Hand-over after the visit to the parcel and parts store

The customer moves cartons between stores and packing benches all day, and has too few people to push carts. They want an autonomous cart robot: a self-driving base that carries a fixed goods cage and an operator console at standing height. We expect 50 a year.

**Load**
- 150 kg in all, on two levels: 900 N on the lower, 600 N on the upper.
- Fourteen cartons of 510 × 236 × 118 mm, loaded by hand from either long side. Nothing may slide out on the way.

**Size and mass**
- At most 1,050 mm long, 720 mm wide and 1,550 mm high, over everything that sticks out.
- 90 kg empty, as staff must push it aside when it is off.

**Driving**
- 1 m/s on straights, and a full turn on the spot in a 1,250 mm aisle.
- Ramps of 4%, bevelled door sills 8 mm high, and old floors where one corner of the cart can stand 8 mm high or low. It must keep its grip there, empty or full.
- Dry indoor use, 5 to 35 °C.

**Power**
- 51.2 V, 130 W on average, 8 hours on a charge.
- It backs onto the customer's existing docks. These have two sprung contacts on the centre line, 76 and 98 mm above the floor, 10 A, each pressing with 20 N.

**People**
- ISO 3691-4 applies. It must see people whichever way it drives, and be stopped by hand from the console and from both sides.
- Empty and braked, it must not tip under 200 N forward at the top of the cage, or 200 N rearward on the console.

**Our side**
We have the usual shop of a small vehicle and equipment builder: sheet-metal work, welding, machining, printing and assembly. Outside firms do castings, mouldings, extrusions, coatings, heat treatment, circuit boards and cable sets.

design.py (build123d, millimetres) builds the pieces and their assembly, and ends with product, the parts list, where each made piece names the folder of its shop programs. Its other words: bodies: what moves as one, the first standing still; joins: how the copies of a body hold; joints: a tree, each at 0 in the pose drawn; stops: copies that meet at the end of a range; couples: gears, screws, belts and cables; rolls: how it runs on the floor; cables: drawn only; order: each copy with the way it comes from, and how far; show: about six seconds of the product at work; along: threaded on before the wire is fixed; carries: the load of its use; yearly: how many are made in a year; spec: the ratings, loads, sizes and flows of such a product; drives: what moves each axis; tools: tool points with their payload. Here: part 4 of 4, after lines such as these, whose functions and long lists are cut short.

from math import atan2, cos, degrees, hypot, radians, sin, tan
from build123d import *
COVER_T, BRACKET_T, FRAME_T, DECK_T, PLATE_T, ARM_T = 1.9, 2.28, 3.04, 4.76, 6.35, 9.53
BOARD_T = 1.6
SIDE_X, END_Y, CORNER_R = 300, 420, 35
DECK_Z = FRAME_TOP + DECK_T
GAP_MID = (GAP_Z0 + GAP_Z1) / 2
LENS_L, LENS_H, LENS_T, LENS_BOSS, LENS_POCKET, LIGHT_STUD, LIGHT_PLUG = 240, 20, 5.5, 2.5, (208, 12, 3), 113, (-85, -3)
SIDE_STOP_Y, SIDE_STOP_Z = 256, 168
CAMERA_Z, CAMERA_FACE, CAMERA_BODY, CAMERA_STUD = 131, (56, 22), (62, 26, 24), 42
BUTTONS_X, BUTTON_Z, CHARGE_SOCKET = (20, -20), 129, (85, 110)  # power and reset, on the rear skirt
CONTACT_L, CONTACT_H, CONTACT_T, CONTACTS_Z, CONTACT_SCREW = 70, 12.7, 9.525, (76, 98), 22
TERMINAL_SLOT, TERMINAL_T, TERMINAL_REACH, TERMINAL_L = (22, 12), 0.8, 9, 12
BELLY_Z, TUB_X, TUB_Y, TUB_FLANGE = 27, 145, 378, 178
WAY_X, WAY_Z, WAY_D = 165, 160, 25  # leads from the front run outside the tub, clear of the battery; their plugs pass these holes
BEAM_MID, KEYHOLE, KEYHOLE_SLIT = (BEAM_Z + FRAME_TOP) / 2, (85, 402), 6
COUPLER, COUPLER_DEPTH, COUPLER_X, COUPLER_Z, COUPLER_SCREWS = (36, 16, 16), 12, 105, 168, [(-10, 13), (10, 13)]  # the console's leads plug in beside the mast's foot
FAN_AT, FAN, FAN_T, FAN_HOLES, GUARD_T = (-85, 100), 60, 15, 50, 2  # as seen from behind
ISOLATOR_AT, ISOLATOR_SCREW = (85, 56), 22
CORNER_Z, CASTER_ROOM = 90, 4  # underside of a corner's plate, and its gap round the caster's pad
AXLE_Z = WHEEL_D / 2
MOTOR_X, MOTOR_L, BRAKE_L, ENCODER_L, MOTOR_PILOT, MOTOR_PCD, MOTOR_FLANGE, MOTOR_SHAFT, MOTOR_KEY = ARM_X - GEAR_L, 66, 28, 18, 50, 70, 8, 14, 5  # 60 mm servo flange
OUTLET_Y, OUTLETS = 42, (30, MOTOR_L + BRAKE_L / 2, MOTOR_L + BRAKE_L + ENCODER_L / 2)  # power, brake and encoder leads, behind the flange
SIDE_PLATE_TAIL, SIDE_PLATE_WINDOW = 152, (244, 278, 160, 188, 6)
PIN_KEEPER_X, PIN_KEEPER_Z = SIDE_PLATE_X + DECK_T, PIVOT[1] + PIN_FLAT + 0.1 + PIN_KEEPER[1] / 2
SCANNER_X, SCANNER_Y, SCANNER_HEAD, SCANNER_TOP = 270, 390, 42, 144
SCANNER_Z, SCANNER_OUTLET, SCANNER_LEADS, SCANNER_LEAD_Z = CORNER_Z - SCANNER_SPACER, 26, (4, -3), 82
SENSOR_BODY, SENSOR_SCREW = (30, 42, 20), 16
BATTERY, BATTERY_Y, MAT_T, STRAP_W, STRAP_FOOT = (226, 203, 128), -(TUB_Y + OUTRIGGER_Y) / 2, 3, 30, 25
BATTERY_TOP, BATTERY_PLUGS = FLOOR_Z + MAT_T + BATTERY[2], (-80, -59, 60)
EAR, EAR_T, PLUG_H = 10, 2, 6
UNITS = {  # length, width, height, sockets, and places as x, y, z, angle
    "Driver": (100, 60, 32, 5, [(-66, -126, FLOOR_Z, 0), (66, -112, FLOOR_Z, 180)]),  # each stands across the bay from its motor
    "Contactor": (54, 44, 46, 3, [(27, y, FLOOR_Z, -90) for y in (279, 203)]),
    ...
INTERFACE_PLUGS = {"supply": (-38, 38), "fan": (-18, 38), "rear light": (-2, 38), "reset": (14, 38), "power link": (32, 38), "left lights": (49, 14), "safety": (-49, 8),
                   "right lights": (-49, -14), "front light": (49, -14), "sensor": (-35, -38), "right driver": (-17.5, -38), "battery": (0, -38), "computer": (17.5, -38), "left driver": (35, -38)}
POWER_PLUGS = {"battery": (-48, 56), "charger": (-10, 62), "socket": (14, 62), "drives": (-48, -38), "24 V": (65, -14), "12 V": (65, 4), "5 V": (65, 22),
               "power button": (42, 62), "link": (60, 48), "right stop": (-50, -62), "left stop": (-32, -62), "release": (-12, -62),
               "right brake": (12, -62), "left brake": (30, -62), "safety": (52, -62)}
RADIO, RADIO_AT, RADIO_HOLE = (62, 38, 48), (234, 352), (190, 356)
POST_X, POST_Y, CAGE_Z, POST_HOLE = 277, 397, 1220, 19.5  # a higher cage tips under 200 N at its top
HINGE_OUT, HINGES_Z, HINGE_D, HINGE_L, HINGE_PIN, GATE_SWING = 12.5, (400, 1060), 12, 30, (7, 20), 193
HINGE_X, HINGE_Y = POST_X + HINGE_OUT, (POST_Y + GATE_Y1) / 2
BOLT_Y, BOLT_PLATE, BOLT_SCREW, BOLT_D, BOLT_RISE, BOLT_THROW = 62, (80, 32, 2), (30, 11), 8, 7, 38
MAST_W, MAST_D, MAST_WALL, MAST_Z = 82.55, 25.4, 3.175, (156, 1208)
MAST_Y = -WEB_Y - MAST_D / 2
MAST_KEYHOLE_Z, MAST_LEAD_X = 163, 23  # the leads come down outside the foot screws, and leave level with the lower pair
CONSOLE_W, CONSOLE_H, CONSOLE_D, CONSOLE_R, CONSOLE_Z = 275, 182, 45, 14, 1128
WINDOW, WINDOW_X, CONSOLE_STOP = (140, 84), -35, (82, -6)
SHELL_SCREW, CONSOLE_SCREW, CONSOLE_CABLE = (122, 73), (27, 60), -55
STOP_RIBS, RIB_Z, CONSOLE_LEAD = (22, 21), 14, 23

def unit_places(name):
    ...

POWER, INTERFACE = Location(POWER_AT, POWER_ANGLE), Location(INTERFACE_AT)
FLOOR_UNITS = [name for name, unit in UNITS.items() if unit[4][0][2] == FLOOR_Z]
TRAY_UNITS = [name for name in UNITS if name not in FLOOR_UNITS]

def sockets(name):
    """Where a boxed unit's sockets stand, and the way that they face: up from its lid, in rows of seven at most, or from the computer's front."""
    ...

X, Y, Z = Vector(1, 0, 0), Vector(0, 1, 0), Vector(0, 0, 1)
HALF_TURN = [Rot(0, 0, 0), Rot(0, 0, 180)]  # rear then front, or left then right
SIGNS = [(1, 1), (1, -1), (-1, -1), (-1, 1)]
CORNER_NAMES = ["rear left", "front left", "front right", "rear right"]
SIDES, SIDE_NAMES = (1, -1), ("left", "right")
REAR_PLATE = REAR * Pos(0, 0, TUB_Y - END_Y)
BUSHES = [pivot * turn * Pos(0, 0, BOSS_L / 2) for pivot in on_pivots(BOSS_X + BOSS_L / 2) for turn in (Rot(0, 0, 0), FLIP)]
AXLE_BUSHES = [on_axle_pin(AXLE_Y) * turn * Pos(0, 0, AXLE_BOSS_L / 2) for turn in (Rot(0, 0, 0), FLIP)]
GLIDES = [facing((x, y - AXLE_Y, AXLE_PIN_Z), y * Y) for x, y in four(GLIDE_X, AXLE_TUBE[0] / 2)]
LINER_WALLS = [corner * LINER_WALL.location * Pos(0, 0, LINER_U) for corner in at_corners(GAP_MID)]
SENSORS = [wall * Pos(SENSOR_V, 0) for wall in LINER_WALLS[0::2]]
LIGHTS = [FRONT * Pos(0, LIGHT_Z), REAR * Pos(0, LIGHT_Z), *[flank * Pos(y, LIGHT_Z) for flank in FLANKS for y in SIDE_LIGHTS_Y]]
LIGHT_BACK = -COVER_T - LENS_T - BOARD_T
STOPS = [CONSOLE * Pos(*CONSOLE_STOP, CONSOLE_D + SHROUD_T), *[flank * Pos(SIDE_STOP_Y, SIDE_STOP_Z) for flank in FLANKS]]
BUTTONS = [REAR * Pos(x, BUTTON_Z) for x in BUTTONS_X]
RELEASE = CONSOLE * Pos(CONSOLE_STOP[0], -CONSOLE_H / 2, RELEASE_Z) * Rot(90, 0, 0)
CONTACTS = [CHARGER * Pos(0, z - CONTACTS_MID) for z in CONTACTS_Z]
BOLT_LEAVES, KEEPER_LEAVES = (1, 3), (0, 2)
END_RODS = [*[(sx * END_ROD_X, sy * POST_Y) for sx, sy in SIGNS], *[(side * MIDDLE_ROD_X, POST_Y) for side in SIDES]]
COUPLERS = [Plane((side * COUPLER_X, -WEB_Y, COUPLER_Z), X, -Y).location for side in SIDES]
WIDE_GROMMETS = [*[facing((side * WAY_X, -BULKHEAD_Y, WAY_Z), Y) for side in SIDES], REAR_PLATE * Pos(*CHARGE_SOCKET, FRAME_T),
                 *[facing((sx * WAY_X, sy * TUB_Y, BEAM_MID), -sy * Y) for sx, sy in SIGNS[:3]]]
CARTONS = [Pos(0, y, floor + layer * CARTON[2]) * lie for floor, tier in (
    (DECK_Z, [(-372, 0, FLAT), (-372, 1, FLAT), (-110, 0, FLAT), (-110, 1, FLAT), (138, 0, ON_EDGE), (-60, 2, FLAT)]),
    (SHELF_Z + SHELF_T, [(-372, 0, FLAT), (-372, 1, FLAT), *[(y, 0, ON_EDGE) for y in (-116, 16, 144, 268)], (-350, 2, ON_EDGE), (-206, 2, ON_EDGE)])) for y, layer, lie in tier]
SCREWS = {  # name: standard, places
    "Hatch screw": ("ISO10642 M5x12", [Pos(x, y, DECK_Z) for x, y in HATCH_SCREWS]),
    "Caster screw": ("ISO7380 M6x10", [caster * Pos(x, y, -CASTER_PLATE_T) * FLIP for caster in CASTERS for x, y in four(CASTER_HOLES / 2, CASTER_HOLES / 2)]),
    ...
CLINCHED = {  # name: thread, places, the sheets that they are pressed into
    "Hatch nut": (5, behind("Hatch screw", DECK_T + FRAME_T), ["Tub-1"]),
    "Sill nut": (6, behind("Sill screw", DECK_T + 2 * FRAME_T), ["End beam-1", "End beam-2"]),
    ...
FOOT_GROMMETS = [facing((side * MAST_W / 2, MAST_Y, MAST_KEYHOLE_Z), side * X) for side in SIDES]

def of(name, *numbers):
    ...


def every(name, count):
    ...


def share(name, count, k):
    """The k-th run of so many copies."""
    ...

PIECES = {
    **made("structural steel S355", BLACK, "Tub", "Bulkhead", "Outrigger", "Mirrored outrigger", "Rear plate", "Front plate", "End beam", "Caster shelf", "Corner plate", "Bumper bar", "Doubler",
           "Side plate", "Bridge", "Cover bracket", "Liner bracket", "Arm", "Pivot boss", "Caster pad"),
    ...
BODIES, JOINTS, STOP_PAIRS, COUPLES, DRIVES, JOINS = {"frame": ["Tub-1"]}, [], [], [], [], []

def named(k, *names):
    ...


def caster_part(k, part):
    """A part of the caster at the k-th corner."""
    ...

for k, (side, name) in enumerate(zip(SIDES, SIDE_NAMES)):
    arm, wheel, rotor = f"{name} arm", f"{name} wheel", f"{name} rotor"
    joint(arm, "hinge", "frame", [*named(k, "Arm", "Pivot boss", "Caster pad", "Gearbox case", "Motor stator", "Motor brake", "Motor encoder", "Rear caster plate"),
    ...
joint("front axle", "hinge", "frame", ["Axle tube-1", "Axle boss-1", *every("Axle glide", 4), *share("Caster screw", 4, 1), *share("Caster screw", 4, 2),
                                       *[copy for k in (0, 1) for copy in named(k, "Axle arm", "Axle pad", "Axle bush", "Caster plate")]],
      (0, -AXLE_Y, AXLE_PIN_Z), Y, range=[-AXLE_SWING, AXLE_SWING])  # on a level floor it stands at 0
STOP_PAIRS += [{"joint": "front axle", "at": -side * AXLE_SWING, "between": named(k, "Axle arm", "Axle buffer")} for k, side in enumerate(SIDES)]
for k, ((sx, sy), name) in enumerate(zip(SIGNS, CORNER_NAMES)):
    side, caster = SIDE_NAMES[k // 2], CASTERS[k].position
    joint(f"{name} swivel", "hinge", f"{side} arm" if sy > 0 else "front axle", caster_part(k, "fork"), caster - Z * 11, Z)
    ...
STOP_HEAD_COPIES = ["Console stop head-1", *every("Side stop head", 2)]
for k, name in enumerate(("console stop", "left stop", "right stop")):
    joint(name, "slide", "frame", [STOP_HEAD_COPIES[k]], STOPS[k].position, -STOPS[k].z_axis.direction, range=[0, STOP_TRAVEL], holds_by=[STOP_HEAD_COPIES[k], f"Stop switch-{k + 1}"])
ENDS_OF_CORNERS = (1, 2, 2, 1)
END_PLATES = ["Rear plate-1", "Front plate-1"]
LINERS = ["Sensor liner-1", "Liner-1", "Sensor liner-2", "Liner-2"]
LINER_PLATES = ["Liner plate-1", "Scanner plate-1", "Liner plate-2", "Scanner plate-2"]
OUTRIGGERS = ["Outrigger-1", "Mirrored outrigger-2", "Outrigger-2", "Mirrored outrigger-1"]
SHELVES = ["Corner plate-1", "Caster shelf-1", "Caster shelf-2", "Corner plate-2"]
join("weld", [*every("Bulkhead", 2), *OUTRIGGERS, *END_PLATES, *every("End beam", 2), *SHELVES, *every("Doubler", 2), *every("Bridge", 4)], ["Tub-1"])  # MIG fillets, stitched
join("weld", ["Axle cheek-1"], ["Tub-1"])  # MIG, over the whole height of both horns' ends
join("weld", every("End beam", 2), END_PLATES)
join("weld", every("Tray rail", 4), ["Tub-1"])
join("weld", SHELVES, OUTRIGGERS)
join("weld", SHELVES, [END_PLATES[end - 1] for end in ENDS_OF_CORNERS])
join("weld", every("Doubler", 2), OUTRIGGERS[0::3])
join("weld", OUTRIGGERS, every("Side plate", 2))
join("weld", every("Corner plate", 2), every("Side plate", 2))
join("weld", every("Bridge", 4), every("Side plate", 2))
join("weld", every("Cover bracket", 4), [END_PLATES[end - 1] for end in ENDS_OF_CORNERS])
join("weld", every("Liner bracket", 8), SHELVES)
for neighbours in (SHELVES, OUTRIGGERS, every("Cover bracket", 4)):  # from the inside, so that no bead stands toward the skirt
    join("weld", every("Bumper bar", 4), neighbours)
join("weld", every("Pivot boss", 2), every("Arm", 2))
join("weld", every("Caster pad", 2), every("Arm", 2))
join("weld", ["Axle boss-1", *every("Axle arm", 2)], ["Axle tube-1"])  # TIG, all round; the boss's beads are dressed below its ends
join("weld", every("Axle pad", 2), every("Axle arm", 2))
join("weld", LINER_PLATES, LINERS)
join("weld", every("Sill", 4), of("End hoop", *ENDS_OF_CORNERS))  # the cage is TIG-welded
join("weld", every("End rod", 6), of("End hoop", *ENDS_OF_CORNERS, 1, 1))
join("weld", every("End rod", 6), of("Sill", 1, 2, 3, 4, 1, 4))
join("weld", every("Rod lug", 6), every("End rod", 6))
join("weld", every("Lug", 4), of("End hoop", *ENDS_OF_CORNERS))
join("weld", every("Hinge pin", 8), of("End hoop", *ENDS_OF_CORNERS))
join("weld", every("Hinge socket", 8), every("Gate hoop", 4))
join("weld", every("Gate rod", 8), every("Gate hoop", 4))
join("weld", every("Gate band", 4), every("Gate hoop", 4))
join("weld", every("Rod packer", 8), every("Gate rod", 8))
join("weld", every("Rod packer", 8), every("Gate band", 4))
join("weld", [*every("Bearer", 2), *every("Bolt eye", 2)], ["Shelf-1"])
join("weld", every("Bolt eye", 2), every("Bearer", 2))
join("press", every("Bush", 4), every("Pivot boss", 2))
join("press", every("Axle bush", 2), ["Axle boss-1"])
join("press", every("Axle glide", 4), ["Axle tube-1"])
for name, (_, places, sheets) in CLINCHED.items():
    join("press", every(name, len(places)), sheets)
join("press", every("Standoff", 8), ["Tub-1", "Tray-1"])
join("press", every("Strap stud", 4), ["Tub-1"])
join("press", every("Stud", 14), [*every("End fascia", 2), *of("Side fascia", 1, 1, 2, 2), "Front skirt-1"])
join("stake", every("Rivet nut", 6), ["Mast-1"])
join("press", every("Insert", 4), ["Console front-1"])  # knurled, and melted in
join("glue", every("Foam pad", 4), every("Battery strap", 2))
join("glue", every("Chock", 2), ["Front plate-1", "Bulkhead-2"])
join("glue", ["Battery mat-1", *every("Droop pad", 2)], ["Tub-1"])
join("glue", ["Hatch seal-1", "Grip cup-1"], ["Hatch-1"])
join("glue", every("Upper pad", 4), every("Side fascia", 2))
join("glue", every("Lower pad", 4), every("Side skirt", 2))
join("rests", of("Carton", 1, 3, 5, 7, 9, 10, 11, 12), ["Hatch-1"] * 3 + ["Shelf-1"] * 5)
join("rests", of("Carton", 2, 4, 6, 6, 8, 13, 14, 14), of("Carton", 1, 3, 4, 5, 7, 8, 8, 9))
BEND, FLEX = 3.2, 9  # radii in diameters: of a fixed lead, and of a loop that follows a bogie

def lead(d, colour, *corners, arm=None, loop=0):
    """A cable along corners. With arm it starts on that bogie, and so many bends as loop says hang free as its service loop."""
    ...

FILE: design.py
# Every copy of a unit has the same pin-out.
PINOUTS = {"Driver": ("safety", "CAN", "encoder", "bus", "phases"), "Contactor": ("in", "coil", "out"), "Precharge resistor": ("a", "b"), "Shunt regulator": ("plus", "minus", "left", "right"),
           "Converter": ("in", "out 1", "out 2"), "Fuse holder": ("in", "out"), "Computer": ("CAN", "speaker", "network", "supply", "camera"), "Speaker": ("in",), "Inertial sensor": ("CAN",),
           "Network switch": ("screen", "rear scanner", "radio", "supply", "front scanner", "computer"),
           "Safety controller": ("right stop", "front sensor", "left driver", "console stop", "front scanner", "right driver", "rear scanner", "spare", "brakes", "supply", "rear sensor", "link",
                                 "right speed", "left speed", "charger", "coil 1", "coil 2", "left stop")}


def port(name, job, copy=0):
    return (unit_places(name)[copy] * sockets(name)[PINOUTS[name].index(job)] * Pos(0, 0, PLUG_H)).position


def safety(job):
    return port("Safety controller", job)


def plug(name):
    return (INTERFACE * Pos(*INTERFACE_PLUGS[name], BOARD_T + 8)).position


def terminal(name, along=0):
    return (POWER * Pos(*POWER_PLUGS[name], BOARD_T + 12) * Pos(along, 0)).position


def onto(end, z, *via):
    """Along via at the height z, then down into a socket."""
    return [*[(x, y, z) for x, y in via], (end.X, end.Y, z), end]


def up(start, z):
    return [start, (start.X, start.Y, z)]


def over(start, end, z, *via):
    return [*up(start, z), *onto(end, z, *via)]


def turned(points, turn):
    return [(turn * Pos(Vector(point))).position for point in points]


def from_battery(k, reach):
    start = Vector(BATTERY_PLUGS[k], BATTERY_Y + BATTERY[1] / 2 - 11, BATTERY_TOP - 18)
    return [start, start + Y * reach]


def light_plug(k):
    return (LIGHTS[k] * Pos(*LIGHT_PLUG, LIGHT_BACK - 7)).position


def scanner_lead(k, outlet, y, z):
    """Under the corner's plate, clear of the caster's sweep, then up beside the tub. The front pair crosses high over the axle, and is tied along the tub's wall."""
    row, x = SCANNER_LEADS[outlet] - SCANNER_Y, WAY_X + 3 - 6 * outlet
    wall, level = TUB_X + 7.5 - 4.5 * outlet, CORNER_Z - 3.5
    runs = [(wall, row, level), (wall, -y - 35, level), (x, -y, level)], [(x, row, SCANNER_LEAD_Z), (x, -y, SCANNER_LEAD_Z)]
    return turned([(SCANNER_X - SCANNER_OUTLET, row, SCANNER_LEAD_Z), *runs[k], (x, -y, z)], HALF_TURN[k])


def sensor_lead(k):
    return [(SENSORS[k] * Pos(0, 0, -COVER_T - SENSOR_BODY[2] - back)).position for back in (3, 20)]


def through_web(side, end, y, z, shift=0):
    """Along a beam's channel, and out through its web beside the tub."""
    return [(side * (WAY_X + shift), end * y, z), (side * (WAY_X + shift), end * (TUB_Y - 25), z)]


def coupler_end(k, way):
    """The contacts in a coupler's socket that faces the mast (-1) or away from it (1)."""
    return (COUPLERS[k] * Pos(way * SIDES[k] * (COUPLER[0] / 2 - COUPLER_DEPTH), 0, COUPLER[2] / 2)).position

def mast_lead(k):
    """From the console down the mast, out at its foot, and into the coupler beside it."""
    x, hole, end = 4 * SIDES[k], CONSOLE_Z + CONSOLE_CABLE, coupler_end(k, -1)
    return [(x, CONSOLE_Y, hole), (x, MAST_Y + 2, hole), (SIDES[k] * MAST_LEAD_X, MAST_Y, MAST_KEYHOLE_Z), (SIDES[k] * (MAST_W / 2 + 5), MAST_Y, MAST_KEYHOLE_Z), end - X * SIDES[k] * 34, end]


def from_coupler(k, rise=0):
    start = coupler_end(k, 1) + Z * rise
    return [start, start + X * SIDES[k] * 32, *through_web(SIDES[k], -1, -start.Y, start.Z + 5, 2)]


def way_in(side, lane, x=128):
    """One of five lanes through a front outrigger, and in by the tub's window as far as x."""
    dx, dz = ((-5, 0), (-1.5, -4.7), (-1.5, 4.7), (4, -3), (4, 3))[lane]
    y, z = 7 * lane - 104, WAY_Z + dz
    return [(side * (WAY_X + dx), -215, z), (side * (WAY_X + dx), y, z), (side * x, y, z)]


def from_computer(job, z):
    """There is room for a booted plug and a bend in front of each socket."""
    start = port("Computer", job)
    return [start, *up(start - X * 42, z)]


def arch(k, d, colour, outlet, job, y):
    """A motor's lead rises at y, and crosses the open bay to its driver in one free arch."""
    x, crown = SIDES[k] * (MOTOR_X - OUTLETS[outlet]), AXLE_Z + 2 * FLEX * d
    return lead(d, colour, (x, -OUTLET_Y, AXLE_Z), *over(Vector(x, y, AXLE_Z), port("Driver", job, k), crown), arm=f"{SIDE_NAMES[k]} arm", loop=3)


def aft_loop(k, colour, outlet, lane, *rest):
    """The lead of a brake or a safety encoder hangs in a wide S under the tray, and is tied in the rear bulkhead's window, where rest begins."""
    x, across = SIDES[k] * (MOTOR_X - OUTLETS[outlet]), 114 - 10 * lane
    return lead(4, colour, (x, OUTLET_Y, AXLE_Z), (x, across, AXLE_Z), (TIES_X[lane], across, AXLE_Z), *rest, arm=f"{SIDE_NAMES[k]} arm", loop=2)


def bus_core(k, colour, shift):
    """Through the rear bulkhead, and between the tray and the motors' ends to a driver."""
    start, end, side = port("Shunt regulator", SIDE_NAMES[k]) + X * shift, port("Driver", "bus", k) + X * shift, -SIDES[k]
    across = [(start.X - 30, 100 - 12 * k), (7 * side + shift, 60 - 24 * k), (7 * side + shift, -40), (40 * side + shift, -75)]
    return lead(5, colour, *up(start, LOW_Z), (start.X - 8, 140, LOW_Z), *onto(end, HIGH_Z + shift, *across))


def side_light_lead(k, n):
    """Outside the side plate to its window, so that it never crosses a tyre."""
    side, start, z = SIDES[k], light_plug(2 + 2 * k + n), 178 - 4 * n
    x, turn, run = side * (PIN_KEEPER_X + 4.5), 268 - 6 * n, start.Z - 4 * n
    outside = [(x, start.Y, start.Z), (x, start.Y + 30, run), (x, turn, run)] if start.Y < SIDE_PLATE_WINDOW[0] else []
    return lead(3, "white", start, *outside, (side * 230, turn, z), (side * 122, turn, z), *onto(plug(f"{SIDE_NAMES[k]} lights") + Y * (5 * n - 2.5), z, ((116, 190), (4, 176))[k]))


ISOLATOR_STUDS = [(REAR_PLATE * Pos(ISOLATOR_AT) * Pos(side * 13, 23 + PLUG_H, -28)).position for side in SIDES]
CONSOLE_Y = MAST_Y - MAST_D / 2 - CONSOLE_LEAD
TIES_X = range(-64, -119, -18)
LOW_Z, HIGH_Z = 81, 118  # leads pass the rear bulkhead's lower windows and the motors at these heights
RADIO_PLUG = Vector(RADIO_AT[0] + 8, RADIO_AT[1] + RADIO[1] / 2 + 3, DECK_Z + 30)
SOCKET_BACK, BUTTON_BACKS = Vector(-CHARGE_SOCKET[0], END_Y - 26, CHARGE_SOCKET[1]), [(button * Pos(0, 0, -26)).position for button in BUTTONS]
STOP_BACKS, RELEASE_BACK = [(stop * Pos(0, 0, -28)).position for stop in STOPS[1:]], (RELEASE * Pos(0, 0, -26)).position

# Rails
#   51.2 V (58.4 full), 40 A: battery, fuse, isolator, power board, by single cores of 6 mm2. Fuses, contactors and drivers stand 80 V. From the board:
#     drives, fuse 30 A, by single cores of 4 mm2 through both contactors to the shunt regulator's terminals, and on to the two drivers (15 A peak each);
#     through the board's MOSFET switch, three converters, 3 A each; brake release, 1 A;
#     in, through a 15 A fuse and diodes each: contact bars and charging socket, 10 A.
#   24 V, 4 A: Converter-1 to the safety controller (contactor coils, brakes, scanners, safety encoders, the drivers' logic) and the interface board (lights, fan, reset).
#   12 V, 5 A: Converter-2 to the computer (camera, speaker).   5 V, 4 A: Converter-3 to the switch (screen and radio by PoE).
# Power: the latching button turns the MOSFET on; when it is let out, the interface board holds the MOSFET until the computer has shut down. Charging works with it off.
# Contactor-1 closes first and charges the drivers through the resistor across Contactor-2 (1.2 A); Contactor-2 follows after 0.5 s. Both mirror contacts are read back.
# The shunt regulator takes the braking energy above 62 V, when the pack is full or a contactor is open.
# Each motor: phases and encoder by a lead each to its driver, and its safety encoder by a lead of its own straight to the safety controller. That compares it with the driver's repeat
#   of the first encoder, stops the robot if they differ, and picks the scanners' fields by speed and direction: sized for the braking measured down a 4% ramp with all the load in the front half,
#   with a short field for docking and reversing below 0.3 m/s. It also stops the robot if any part reaches 0.3 m/s within three seconds from a standstill.
#   A field's output makes a controlled stop, then safe torque off and brakes; the contactors stay shut.
#   A stop button does the same within 1 s, and drops both contactors. The reset button reaches the controller by plain tracks across the interface board.
# A plug in the charging socket, live or dead, opens its two pilot contacts; the safety controller then keeps the torque off and the brakes on, until the plug is out and reset is pressed.
# Brakes, 24 V 0.3 A each, hang on the power board: fed by a safe output of the safety controller, or, to move the robot by hand, from the battery through a regulator each.
#   That feed runs through the third contact of all three stop buttons and through the hold-to-run button under the console: letting go, or any stop, sets the brakes.
#   The button's second pole keeps the drives off meanwhile.
#   With the isolator and the power button off, a 51.2 V hand pack in the charging socket supplies that feed.
# CAN joins the interface board to the drivers, battery, inertial sensor and computer.
# The console's two leads (Ethernet; eight cores for the stop and the release) are finished and tested on the bench, and plug into the couplers at the mast's foot.
# No lead crosses the battery; drivers, converters, contactors, fuses and boards stand open under the hatch, with their sockets facing up.
# But for the single cores of the battery, the drive rail and the contact bars, a cable is one line with all its cores, without plugs and ties
CABLES = [
    lead(6, "red", *from_battery(1, 32), (-72, -118, 166), *onto(port("Fuse holder", "in"), 179, (-77, -99))),
    lead(6, "red", *over(port("Fuse holder", "out"), ISOLATOR_STUDS[0], 183, (-107, -21), (-121, 200))),
    lead(6, "red", *over(ISOLATOR_STUDS[1], terminal("battery", 4), 105)),
    lead(6, "black", *from_battery(0, 32), (-110, -130, 160), *onto(terminal("battery", -4), 171, (-132, -86), (-120, 152))),
    lead(5, "orange", *over(terminal("drives", 4), port("Contactor", "in"), 105, (-4, 244))),
    lead(5, "orange", *over(port("Contactor", "out"), port("Contactor", "in", 1), 99)),
    lead(5, "orange", *over(port("Contactor", "out", 1), port("Shunt regulator", "plus"), 99)),
    lead(5, "black", *over(terminal("drives", -4), port("Shunt regulator", "minus"), 103)),
    lead(3, "orange", *over(port("Precharge resistor", "a"), port("Contactor", "in", 1) - X * 4, 101, (-8, 290))),
    lead(3, "orange", *over(port("Precharge resistor", "b"), port("Contactor", "out", 1) - X * 4, 109, (10, 259))),
    *[bus_core(k, colour, shift) for k in (0, 1) for colour, shift in (("orange", 2.6), ("black", -2.6))],
    *[lead(4, "red", *over(terminal(rail), port("Converter", "in", k), z)) for k, (rail, z) in enumerate((("24 V", 114), ("12 V", 120), ("5 V", 87)))],
    lead(4, "black", (CONTACTS[0] * Pos(TERMINAL_REACH, 0, -TERMINAL_L)).position, *onto(terminal("charger", -3), CONTACTS_Z[0], (-TERMINAL_REACH, 360), (-87, 281))),
    lead(4, "red", (CONTACTS[1] * Pos(TERMINAL_REACH, 0, -TERMINAL_L)).position, *onto(terminal("charger", 3), CONTACTS_Z[1], (-TERMINAL_REACH, 360), (-67, 305))),
    lead(6, "black", SOCKET_BACK - Z * 3, *onto(terminal("socket"), SOCKET_BACK.Z - 3, (SOCKET_BACK.X, 335))),
    lead(4, "yellow", SOCKET_BACK + Z * 4, (SOCKET_BACK.X, 344, SOCKET_BACK.Z + 4), *onto(safety("charger"), 180, (-74, 175))),
    lead(4, "red", *over(port("Converter", "out 1"), safety("supply"), 182, (40, 186))),
    lead(4, "red", *over(port("Converter", "out 2"), plug("supply"), 164)),
    lead(4, "red", *up(port("Converter", "out 1", 1), 172), (56, 178, 169), (12, 60, 173), *from_computer("supply", 169)[::-1]),
    lead(4, "red", *over(port("Converter", "out 1", 2), port("Network switch", "supply"), 173, (61, 220), (4, 60))),
    *[arch(k, 6, "orange", 0, "phases", -OUTLET_Y - 6 * FLEX) for k in (0, 1)],
    *[arch(k, 4, "green", 2, "encoder", y) for k, y in enumerate((-89, -86))],
    aft_loop(0, "black", 1, 0, *onto(terminal("left brake"), AXLE_Z, (TIES_X[0], 237))),
    aft_loop(0, "green", 2, 1, (TIES_X[1], 176, AXLE_Z), (TIES_X[1], 176, 100), *onto(safety("left speed"), 180, (-87, 176))),
    aft_loop(1, "green", 2, 2, (TIES_X[2], 176, AXLE_Z), (TIES_X[2], 176, 100), *onto(safety("right speed"), 180, (-105, 176))),
    aft_loop(1, "black", 1, 3, (TIES_X[3], 170, AXLE_Z), *onto(terminal("right brake"), AXLE_Z - 6, (TIES_X[3], 210))),
    lead(4, "grey", *up(port("Driver", "CAN", 0), 85), (-43, -84, 129), *onto(plug("left driver"), 168, (0, -30), (53, 23))),
    lead(4, "grey", *up(port("Driver", "CAN", 1), 85), (94, -84, 132), *onto(plug("right driver"), 176, (96, -60))),
    lead(4, "yellow", *over(port("Driver", "safety", 0), safety("left driver"), 180, (-86, -50))),
    lead(4, "yellow", *over(port("Driver", "safety", 1), safety("right driver"), 184, (95, -52))),
    *[lead(4, "yellow", *over(safety(f"coil {k + 1}"), port("Contactor", "coil", k), 181, (-35 + 18 * k, 152))) for k in (0, 1)],
    lead(4, "yellow", *over(safety("brakes"), terminal("safety"), 182, (-54, 150))),
    lead(4, "yellow", *over(safety("link"), plug("safety"), 195)),
    lead(4, "yellow", STOP_BACKS[0] + Z * 2, (127, SIDE_STOP_Y, SIDE_STOP_Z + 2), *onto(safety("left stop"), 182, (19, 160))),
    lead(3, "grey", STOP_BACKS[0] - Z * 3, (132, SIDE_STOP_Y, SIDE_STOP_Z - 3), *onto(terminal("left stop"), 120, (10, 216))),
    lead(4, "yellow", STOP_BACKS[1] + Z * 2, (-WAY_X - 2, -SIDE_STOP_Y, SIDE_STOP_Z + 2), *way_in(-1, 2, 128), *onto(safety("right stop"), 188, (-121, -8))),
    lead(3, "grey", STOP_BACKS[1] - Z * 3, (-WAY_X - 4, -SIDE_STOP_Y, SIDE_STOP_Z - 3), *way_in(-1, 3, 138), (-122, 133, 146), *onto(terminal("right stop"), 139, (-60, 165))),
    lead(4, "grey", RELEASE_BACK, (RELEASE_BACK.X, RELEASE_BACK.Y, CONSOLE_Z + CONSOLE_STOP[1] - 7)),
    lead(5, "yellow", (CONSOLE_STOP[0] - 7.5, CONSOLE_Y, CONSOLE_Z + CONSOLE_STOP[1]), (4, CONSOLE_Y, CONSOLE_Z + CONSOLE_STOP[1]), *mast_lead(0)),
    lead(4, "yellow", *from_coupler(0, 2.2), *way_in(1, 4, 136), *onto(safety("console stop"), 180, (40, 1))),
    lead(4, "grey", *from_coupler(0, -2.2), *way_in(1, 3, 138), (126, 53, 158), *onto(terminal("release"), 139, (88, 165))),
    lead(5, "blue", (-4, CONSOLE_Y, CONSOLE_Z + 18), *mast_lead(1)),
    lead(5, "blue", *from_coupler(1), *way_in(-1, 4, 131), *onto(port("Network switch", "screen"), 175, (-120, -40))),
    lead(4, "blue", *scanner_lead(0, 0, 245, WAY_Z - 5), *way_in(1, 1, 134), *onto(port("Network switch", "front scanner"), 172, (44, -67))),
    lead(4, "yellow", *scanner_lead(0, 1, 235, WAY_Z), *way_in(1, 0, 133), *onto(safety("front scanner"), 184, (89, -58))),
    lead(4, "blue", *scanner_lead(1, 0, 274, 160), (-132, 274, 160), *onto(port("Network switch", "rear scanner"), 172, (-113, 170), (-114, 99))),
    lead(4, "yellow", *scanner_lead(1, 1, 256, 150), (-132, 256, 150), *onto(safety("rear scanner"), 180, (-113, 145))),
    lead(4, "yellow", *sensor_lead(0), (110, 323, GAP_MID), *onto(safety("rear sensor"), 182, (15, 147))),
    lead(4, "yellow", *sensor_lead(1), (-WAY_X, -290, 150), *way_in(-1, 1, 134), *onto(safety("front sensor"), 180, (-98, 12))),
    lead(3, "black", RADIO_PLUG, RADIO_PLUG + Y * 44, (258, 458, DECK_Z + 46), (260, 462, DECK_Z + 9), (225, 422, DECK_Z + 8), (RADIO_HOLE[0], 395, DECK_Z + 20),
         (*RADIO_HOLE, DECK_Z + 20), (*RADIO_HOLE, 160), (120, 315, 160), (64, 198, 170), (-10, 60, 168), *onto(port("Network switch", "radio"), 169)),
    lead(5, "blue", *from_computer("network", 175), *onto(port("Network switch", "computer"), 178, (-21, 27), (-66, 24))),
    lead(4, "grey", *from_computer("CAN", 169), *onto(plug("computer"), 167)),
    lead(3, "black", *from_computer("speaker", 163), *onto(port("Speaker", "in"), 165)),
    lead(4, "black", (CAMERA_BODY[0] / 2 + 6, 20 - END_Y, CAMERA_Z), (KEYHOLE[0], -KEYHOLE[1], CAMERA_Z), (KEYHOLE[0], -KEYHOLE[1], COUPLER_Z + 2), (135, -KEYHOLE[1], COUPLER_Z + 4),
         *through_web(1, -1, KEYHOLE[1], BEAM_MID + 5, -2), *way_in(1, 2, 136), (46, -65, 167), *from_computer("camera", 169)[::-1]),
    lead(3, "grey", *over(port("Inertial sensor", "CAN"), plug("sensor"), 157, (-12, 49))),
    lead(4, "grey", *from_battery(2, 30), (81, -122, 158), *onto(plug("battery"), 180, (88, -62))),
    lead(3, "black", *over(Vector(-FAN_AT[0], TUB_Y - 7, FAN_AT[1] + FAN / 2), plug("fan"), 160)),
    lead(4, "grey", BUTTON_BACKS[0], *onto(terminal("power button"), BUTTON_Z, (BUTTON_BACKS[0].X, 360))),
    lead(3, "grey", BUTTON_BACKS[1], (BUTTON_BACKS[1].X, 353, BUTTON_Z), *onto(plug("reset"), 160, (60, 190))),
    lead(3, "grey", *over(terminal("link"), plug("power link"), 157)),
    lead(3, "white", light_plug(0), light_plug(0) + Y * 12, *through_web(-1, -1, 392, BEAM_MID + 5, -3), *way_in(-1, 0, 136), *onto(plug("front light"), 167, (-62, -47))),
    lead(3, "white", light_plug(1), light_plug(1) - Y * 12, *through_web(1, 1, 392, BEAM_MID), (WAY_X, 334, BEAM_MID - 2), *onto(plug("rear light"), 168, (120, 326))),
    *[side_light_lead(k, n) for k in (0, 1) for n in (0, 1)],
]


# ================================================================ order of assembly
def put(copies, way=Z, travel=250):
    return {"put": [copies] if isinstance(copies, str) else list(copies), "from": [round(v, 4) for v in way], "travel": travel}


def steer(copies, *moves):
    return {"put": [copies] if isinstance(copies, str) else list(copies), "path": [list(move) for move in moves]}


def group(name, first, *steps):
    return {"group": name, "steps": [{"put": [first]}, *steps]}


def fit(name, places, numbers=None, travel=40):
    """Steps that bring these copies in along their own axes."""
    ways = {}
    for number in numbers or range(1, len(places) + 1):
        ways.setdefault(tuple(round(v, 4) + 0 for v in places[number - 1].z_axis.direction), []).append(f"{name}-{number}")
    return [put(copies, way, travel) for way, copies in ways.items()]


def screw_in(name, count=None, k=0):
    return fit(name, SCREWS[name][1], count and range(k * count + 1, (k + 1) * count + 1))


def drive_steps(k):
    """The bogie slides in with its tail hanging down, and is swung up between the cheeks; the wheel then goes on from the side."""
    out, name = SIDES[k] * X, SIDE_NAMES[k]
    return [
        put(share("Bump stop", 2, k), -Z, 20), put(named(k, "Droop pad")),
        group(f"{name} bogie", *named(k, "Arm"), put(named(k, "Pivot boss"), -out, 80), put(named(k, "Caster pad"), -Z, 20), *fit("Bush", BUSHES, (2 * k + 1, 2 * k + 2)),
              put(named(k, "Gearbox case", "Gearbox sun", "Gearbox carrier"), -out, 80), *screw_in("Gearbox screw", 4, k),
              put(named(k, "Motor stator", "Motor rotor", "Motor brake", "Motor encoder"), -out, 50), *screw_in("Motor screw", 4, k), put(named(k, "Wheel key"), Y, 20)),
        {**put(f"@{name} bogie", out, 320), "turn": {"at": [0, 0, AXLE_Z], "axis": [1, 0, 0], "angle": -55}},
        put(named(k, "Pivot pin"), out, 150), put(named(k, "Pin keeper"), Z, 15), *screw_in("Pin keeper screw", 2, k),
        put(named(k, "Hub", "Tread"), out, 90), put(named(k, "End washer"), out, 20), *screw_in("Wheel screw", 1, k),
    ]


def axle_steps():
    """The axle rises between the front plate and its cheek, and the pin goes in from the front."""
    return [
        put(every("Axle buffer", 2), -Z, 20),
        group("pendulum axle", "Axle tube-1", put("Axle boss-1", Y, 30), *[put(named(k, "Axle arm"), side * X, 20) for k, side in enumerate(SIDES)], put(every("Axle pad", 2), Z, 20),
              *fit("Axle bush", AXLE_BUSHES), *fit("Axle glide", GLIDES)),
        put("@pendulum axle", -Z, 80), put("Axle pin-1", -Y, 50), put("Pin keeper-3", Z, 15), *screw_in("Pin keeper screw", 2, 2),
    ]


def end_frame(k):
    corners = [n for n in range(4) if ENDS_OF_CORNERS[n] == k + 1]
    out = (Y, -Y)[k]
    rods = [n + 1 for n, (_, y) in enumerate(END_RODS) if y * out.Y > 0]
    return group(("rear frame", "front frame")[k], f"End hoop-{k + 1}", put([f"Sill-{n + 1}" for n in corners], -Z, 80), put(of("End rod", *rods), out, 40), put(of("Rod lug", *rods), out, 30),
                 put([f"Lug-{n + 1}" for n in corners], out, 30), *[put(share("Hinge pin", 2, n), SIGNS[n][0] * X, 30) for n in corners])


def liner_steps(k):
    wall, name = LINER_WALLS[k], f"liner {k + 1}"
    sensor = [] if k % 2 else [put(named(k // 2, "Corner sensor"), -wall.z_axis.direction, 30), *screw_in("Sensor screw", 2, k // 2)]
    return [group(name, LINERS[k], put(LINER_PLATES[k], wall.y_axis.direction, 20), *sensor), put(f"@{name}", wall.z_axis.direction, 160)]


def light_steps(*lights):
    out = LIGHTS[lights[0]].z_axis.direction
    studs = [n for k in lights for n in (2 * k + 1, 2 * k + 2)]
    return [put(of("Stud", *studs), out, 20), put([f"Lens-{k + 1}" for k in lights], -out, 20), put([f"Light board-{k + 1}" for k in lights], -out, 20), put(of("Stud nut", *studs), -out, 20)]


def gate_steps(k):
    (sx, sy), name = SIGNS[k], f"{CORNER_NAMES[k]} leaf"
    opened = {"at": [sx * HINGE_X, sy * HINGE_Y, 0], "axis": [0, 0, sx * sy], "angle": 90}
    return [group(name, f"Gate hoop-{k + 1}", *[put(copies, sx * X, 30) for copies in (share("Gate rod", 2, k), share("Rod packer", 2, k), f"Gate band-{k + 1}", share("Hinge socket", 2, k))]),
            {**steer(f"@{name}", Z * (HINGE_PIN[1] + 2), sx * X * 80), "turn": opened}]


def latch_steps(k):
    copies = named(k // 2, "Bolt case", "Bolt") if k in BOLT_LEAVES else named(k // 2, "Keeper")
    return [steer(copies, SIGNS[k][1] * Y * 40, SIGNS[k][0] * X * 40), *screw_in("Bolt screw", 4, k)]


def clinch(name, numbers=None):
    return fit(name, CLINCHED[name][1], numbers, travel=15)


def through_hatch(copies, lift):
    return steer(copies, Z * lift, -X * 600)


ORDER = [
    {"put": ["Tub-1"]}, *clinch("Hatch nut"), put([*every("Standoff", 4), *every("Strap stud", 4)], -Z, 20),
    group("rear beam", "End beam-1", *clinch("Sill nut", range(1, 5))), group("front beam", "End beam-2", *clinch("Sill nut", range(5, 9)), *clinch("Mast foot nut")),
    put(every("Bulkhead", 2)), put(every("Tray rail", 4)), *[put(copy, sx * X, 60) for copies in (SHELVES, OUTRIGGERS) for copy, (sx, _) in zip(copies, SIGNS)],
    put(END_PLATES[0], Y, 40), put(END_PLATES[1], -Y, 40), put("Axle cheek-1", -Y, 20), put(every("Liner bracket", 8), Z, 20),
    *[step for k, side in enumerate(SIDES) for step in (put([f"Doubler-{k + 1}", *share("Bridge", 2, k)], side * X, 60), steer(f"Side plate-{k + 1}", side * X * 8, Z * 120))],
    *[step for k, out in enumerate((Y, -Y)) for step in (put(("@rear beam", "@front beam")[k], out, 60), put([f"Cover bracket-{n + 1}" for n in range(4) if ENDS_OF_CORNERS[n] == k + 1], out, 60))],
    *[put(f"Bumper bar-{k + 1}", Vector(sx, sy).normalized(), 60) for k, (sx, sy) in enumerate(SIGNS)],
    *drive_steps(0), *drive_steps(1), *axle_steps(),
    *[put([copy for part in ("plate", "fork", "wheel") for copy in caster_part(k, part)], -Z, 110) for k in range(4)], *screw_in("Caster screw"),
    steer("Isolator-1", -Y * 30, Z * 200), *screw_in("Isolator screw"), put("Fan-1"), put("Fan guard-1"), *screw_in("Fan screw"),
    put([copy for name in FLOOR_UNITS for copy in every(name, len(UNITS[name][4]))]), *screw_in("Floor screw"), put("Power board-1"), *screw_in("Board screw", 4),
    put(every("Tray mount", 4)), put("Battery mat-1"), put("Chock-1", Y, 20), put("Chock-2", -Y, 20),
    *[step for k in range(4) for step in liner_steps(k)], *screw_in("Liner screw"),
    *[step for k in (0, 1) for step in (group(f"scanner {k + 1}", f"Scanner bracket-{k + 1}", put(f"Scanner-{k + 1}", Z, 40), *screw_in("Scanner screw", 2, k)),
                                        put(share("Scanner spacer", 2, k), -Z, 60), put(f"@scanner {k + 1}", -Z, 170))],
    *screw_in("Scanner bracket screw"),
    group("charger", "Insulator-1", put(every("Contact bar", 2), Y, 20), *screw_in("Contact screw"), put(every("Ring terminal", 2), -Y, 20), *screw_in("Terminal screw")),
    put(every("Insulator spacer", 4), Y, 30), put("@charger", Y, 40), *screw_in("Insulator screw"),
    # The leads are laid, plugs first, and the split grommets are closed round them.
    put(["Console coupler-1", "Network coupler-1"], -Y, 40), *screw_in("Coupler screw"), *fit("Wide grommet", WIDE_GROMMETS, travel=10),
    group("deck", "Deck-1", put("Deck grommet-1", Z, 20), put(["Radio-1", "Radome-1"], Z, 20), *screw_in("Radio screw")), put("@deck", Z, 30),
    end_frame(0), end_frame(1), group("shelf", "Shelf-1", put(every("Bearer", 2), -Z, 40), put(every("Bolt eye", 2), -Z, 70), *clinch("Bearer nut")),
    group("mast", "Mast-1", put([*every("Rivet nut", 6), "Mast grommet-1"], -Y, 20)),
    group("console", "Console front-1", put(every("Insert", 4), Y, 20), put("Screen-1", Y, 50), *screw_in("Screen screw"), put("Stop shroud-1", -Y, 20),
          put(["Stop switch-1", STOP_HEAD_COPIES[0]], -Y, 70), put("Panel nut-1", Y, 50), put("Release button-1", -Z, 40), steer("Panel nut-7", Z * 28, Y * 50)),
    # The cage is built up on the deck, so that only two chamfered posts enter their sockets at a time.
    put("@rear frame", Z, 80), steer(share("Sill screw", 4, 0), Z * 20, Y * 40), put("Crossbar-1", Y, 30), *screw_in("Lug screw", 2, 0), put("@shelf", -Y, 60), *screw_in("Bearer screw", 2, 0),
    put("@mast", Z, 80), *screw_in("Mast foot screw"), *fit("Mast foot grommet", FOOT_GROMMETS, travel=10),
    steer("@front frame", Z * 60, -Y * 80), steer(share("Sill screw", 4, 1), Z * 20, -Y * 40), put("Crossbar-2", -Y, 30), *screw_in("Lug screw", 2, 1), *screw_in("Bearer screw", 2, 1),
    *screw_in("Rod screw"), *screw_in("Mast screw"), put("Console back-1", -Y, 30), *screw_in("Console screw"), put("@console", -Y, 40), *screw_in("Shell screw"),
    group("front fascia", "End fascia-1", *light_steps(0)), group("rear fascia", "End fascia-2", *light_steps(1)),
    group("front skirt", "Front skirt-1", put(of("Stud", 13, 14), -Y, 20), put(["Camera-1", "Camera glass-1"], Y, 30), put(of("Stud nut", 13, 14), Y, 30)),
    group("rear skirt", "Rear skirt-1", put([*every("Push button", 2), "Charge socket-1"], Y, 40), put(of("Panel nut", 4, 5, 6), -Y, 40)),
    put("@front skirt", -Y, 60), steer("Beam grommet-1", Z * 12, -Y * 40), put("@front fascia", -Y, 60), put("@rear fascia", Y, 60), put("@rear skirt", Y, 60), *screw_in("End cover screw"),
    *[step for k, side in enumerate(SIDES) for step in (
        group(f"{SIDE_NAMES[k]} fascia", f"Side fascia-{k + 1}", *light_steps(2 + 2 * k, 3 + 2 * k), put([f"Stop switch-{k + 2}", STOP_HEAD_COPIES[k + 1]], side * X, 40), put(f"Panel nut-{k + 2}", -side * X, 40)),
        put(f"@{SIDE_NAMES[k]} fascia", side * X, 160), put(f"Side skirt-{k + 1}", side * X, 160))],
    *screw_in("Side cover screw"), *screw_in("Corner screw"),
    *[put(named(k, "Upper pad", "Lower pad"), Vector(sx, sy).normalized(), 200) for k, (sx, sy) in enumerate(SIGNS)],
    # Tray and battery go in last, the way that they come out for service.
    group("tray", "Tray-1", *clinch("Unit nut"), put(share("Standoff", 4, 1), -Z, 20), put([f"{name}-1" for name in TRAY_UNITS], Z, 60),
          *screw_in("Unit screw"), put("Interface board-1", Z, 60), *screw_in("Board screw", 4, 1)),
    through_hatch("@tray", 120), *screw_in("Tray screw"), through_hatch("Battery-1", 200),
    *[step for k in (0, 1) for step in (group(f"strap {k + 1}", f"Battery strap-{k + 1}", put(share("Foam pad", 2, k), -Z, 20)), through_hatch(f"@strap {k + 1}", 200))],
    through_hatch(every("Strap nut", 4), 200), group("hatch", "Hatch-1", put("Hatch seal-1", Z, 20), put("Grip cup-1", -Z, 20)), through_hatch("@hatch", 40), *screw_in("Hatch screw"),
    *[steer(f"Carton-{k + 1}", Z * 20, X * 600) for k in range(len(CARTONS))],
    *[step for k in range(4) for step in gate_steps(k)],
    *[step for k in (*BOLT_LEAVES, *KEEPER_LEAVES) for step in latch_steps(k)],
]

SWIVELS = [f"{name} swivel" for name in CORNER_NAMES]

product = {
    "name": "Cage-carrying mobile robot",
    "yearly": 50,
    "pieces": PIECES,
    "bodies": BODIES,
    "joins": JOINS,
    "joints": JOINTS,
    "stops": STOP_PAIRS,
    "couples": COUPLES,
    "drives": DRIVES,
    "rolls": {"along": [0, -1, 0], "wheels": [*[[f"{name} wheel", f"Tread-{k + 1}"] for k, name in enumerate(SIDE_NAMES)],
                                              *[[f"{name} caster", *caster_part(k, "wheel")] for k, name in enumerate(CORNER_NAMES)]]},
    "tools": [{"on": "Hatch-1", "at": [0, 0, DECK_Z], "payload_kg": 150}],
    "carries": [{"on": ["Deck-1", "Hatch-1"], "newtons": 900}, {"on": ["Shelf-1"], "newtons": 600}],
    "cables": CABLES,
    "order": ORDER,
    "show": [{"light": True, "seconds": 0.3},
             {"move": {"roll": 700}, "seconds": 2},
             {"move": {"left bolt": BOLT_THROW}, "seconds": 0.4},
             {"move": {"front left gate": 110, "rear left gate": 110}, "seconds": 1.2},
             {"move": {"front left gate": 0, "rear left gate": 0}, "seconds": 1},
             {"move": {"left bolt": 0}, "seconds": 0.3},
             {"move": {"roll": 600, **{swivel: 180 for swivel in SWIVELS}}, "seconds": 0.6},
             {"move": {"roll": 0}, "seconds": 1.2}],
    "spec": {"grams": 90000, "size": [644, 903, 1230], "volts": 51.2, "watts": 130, "run_hours": 8,
             "loads": [{"on": "End hoop-1", "newtons": 200, "way": [0, -1, 0], "at": [0, POST_Y, CAGE_Z]},
                       {"on": "Console front-1", "newtons": 200, "way": [0, 1, 0], "at": list(STOPS[0].position)}]},
}
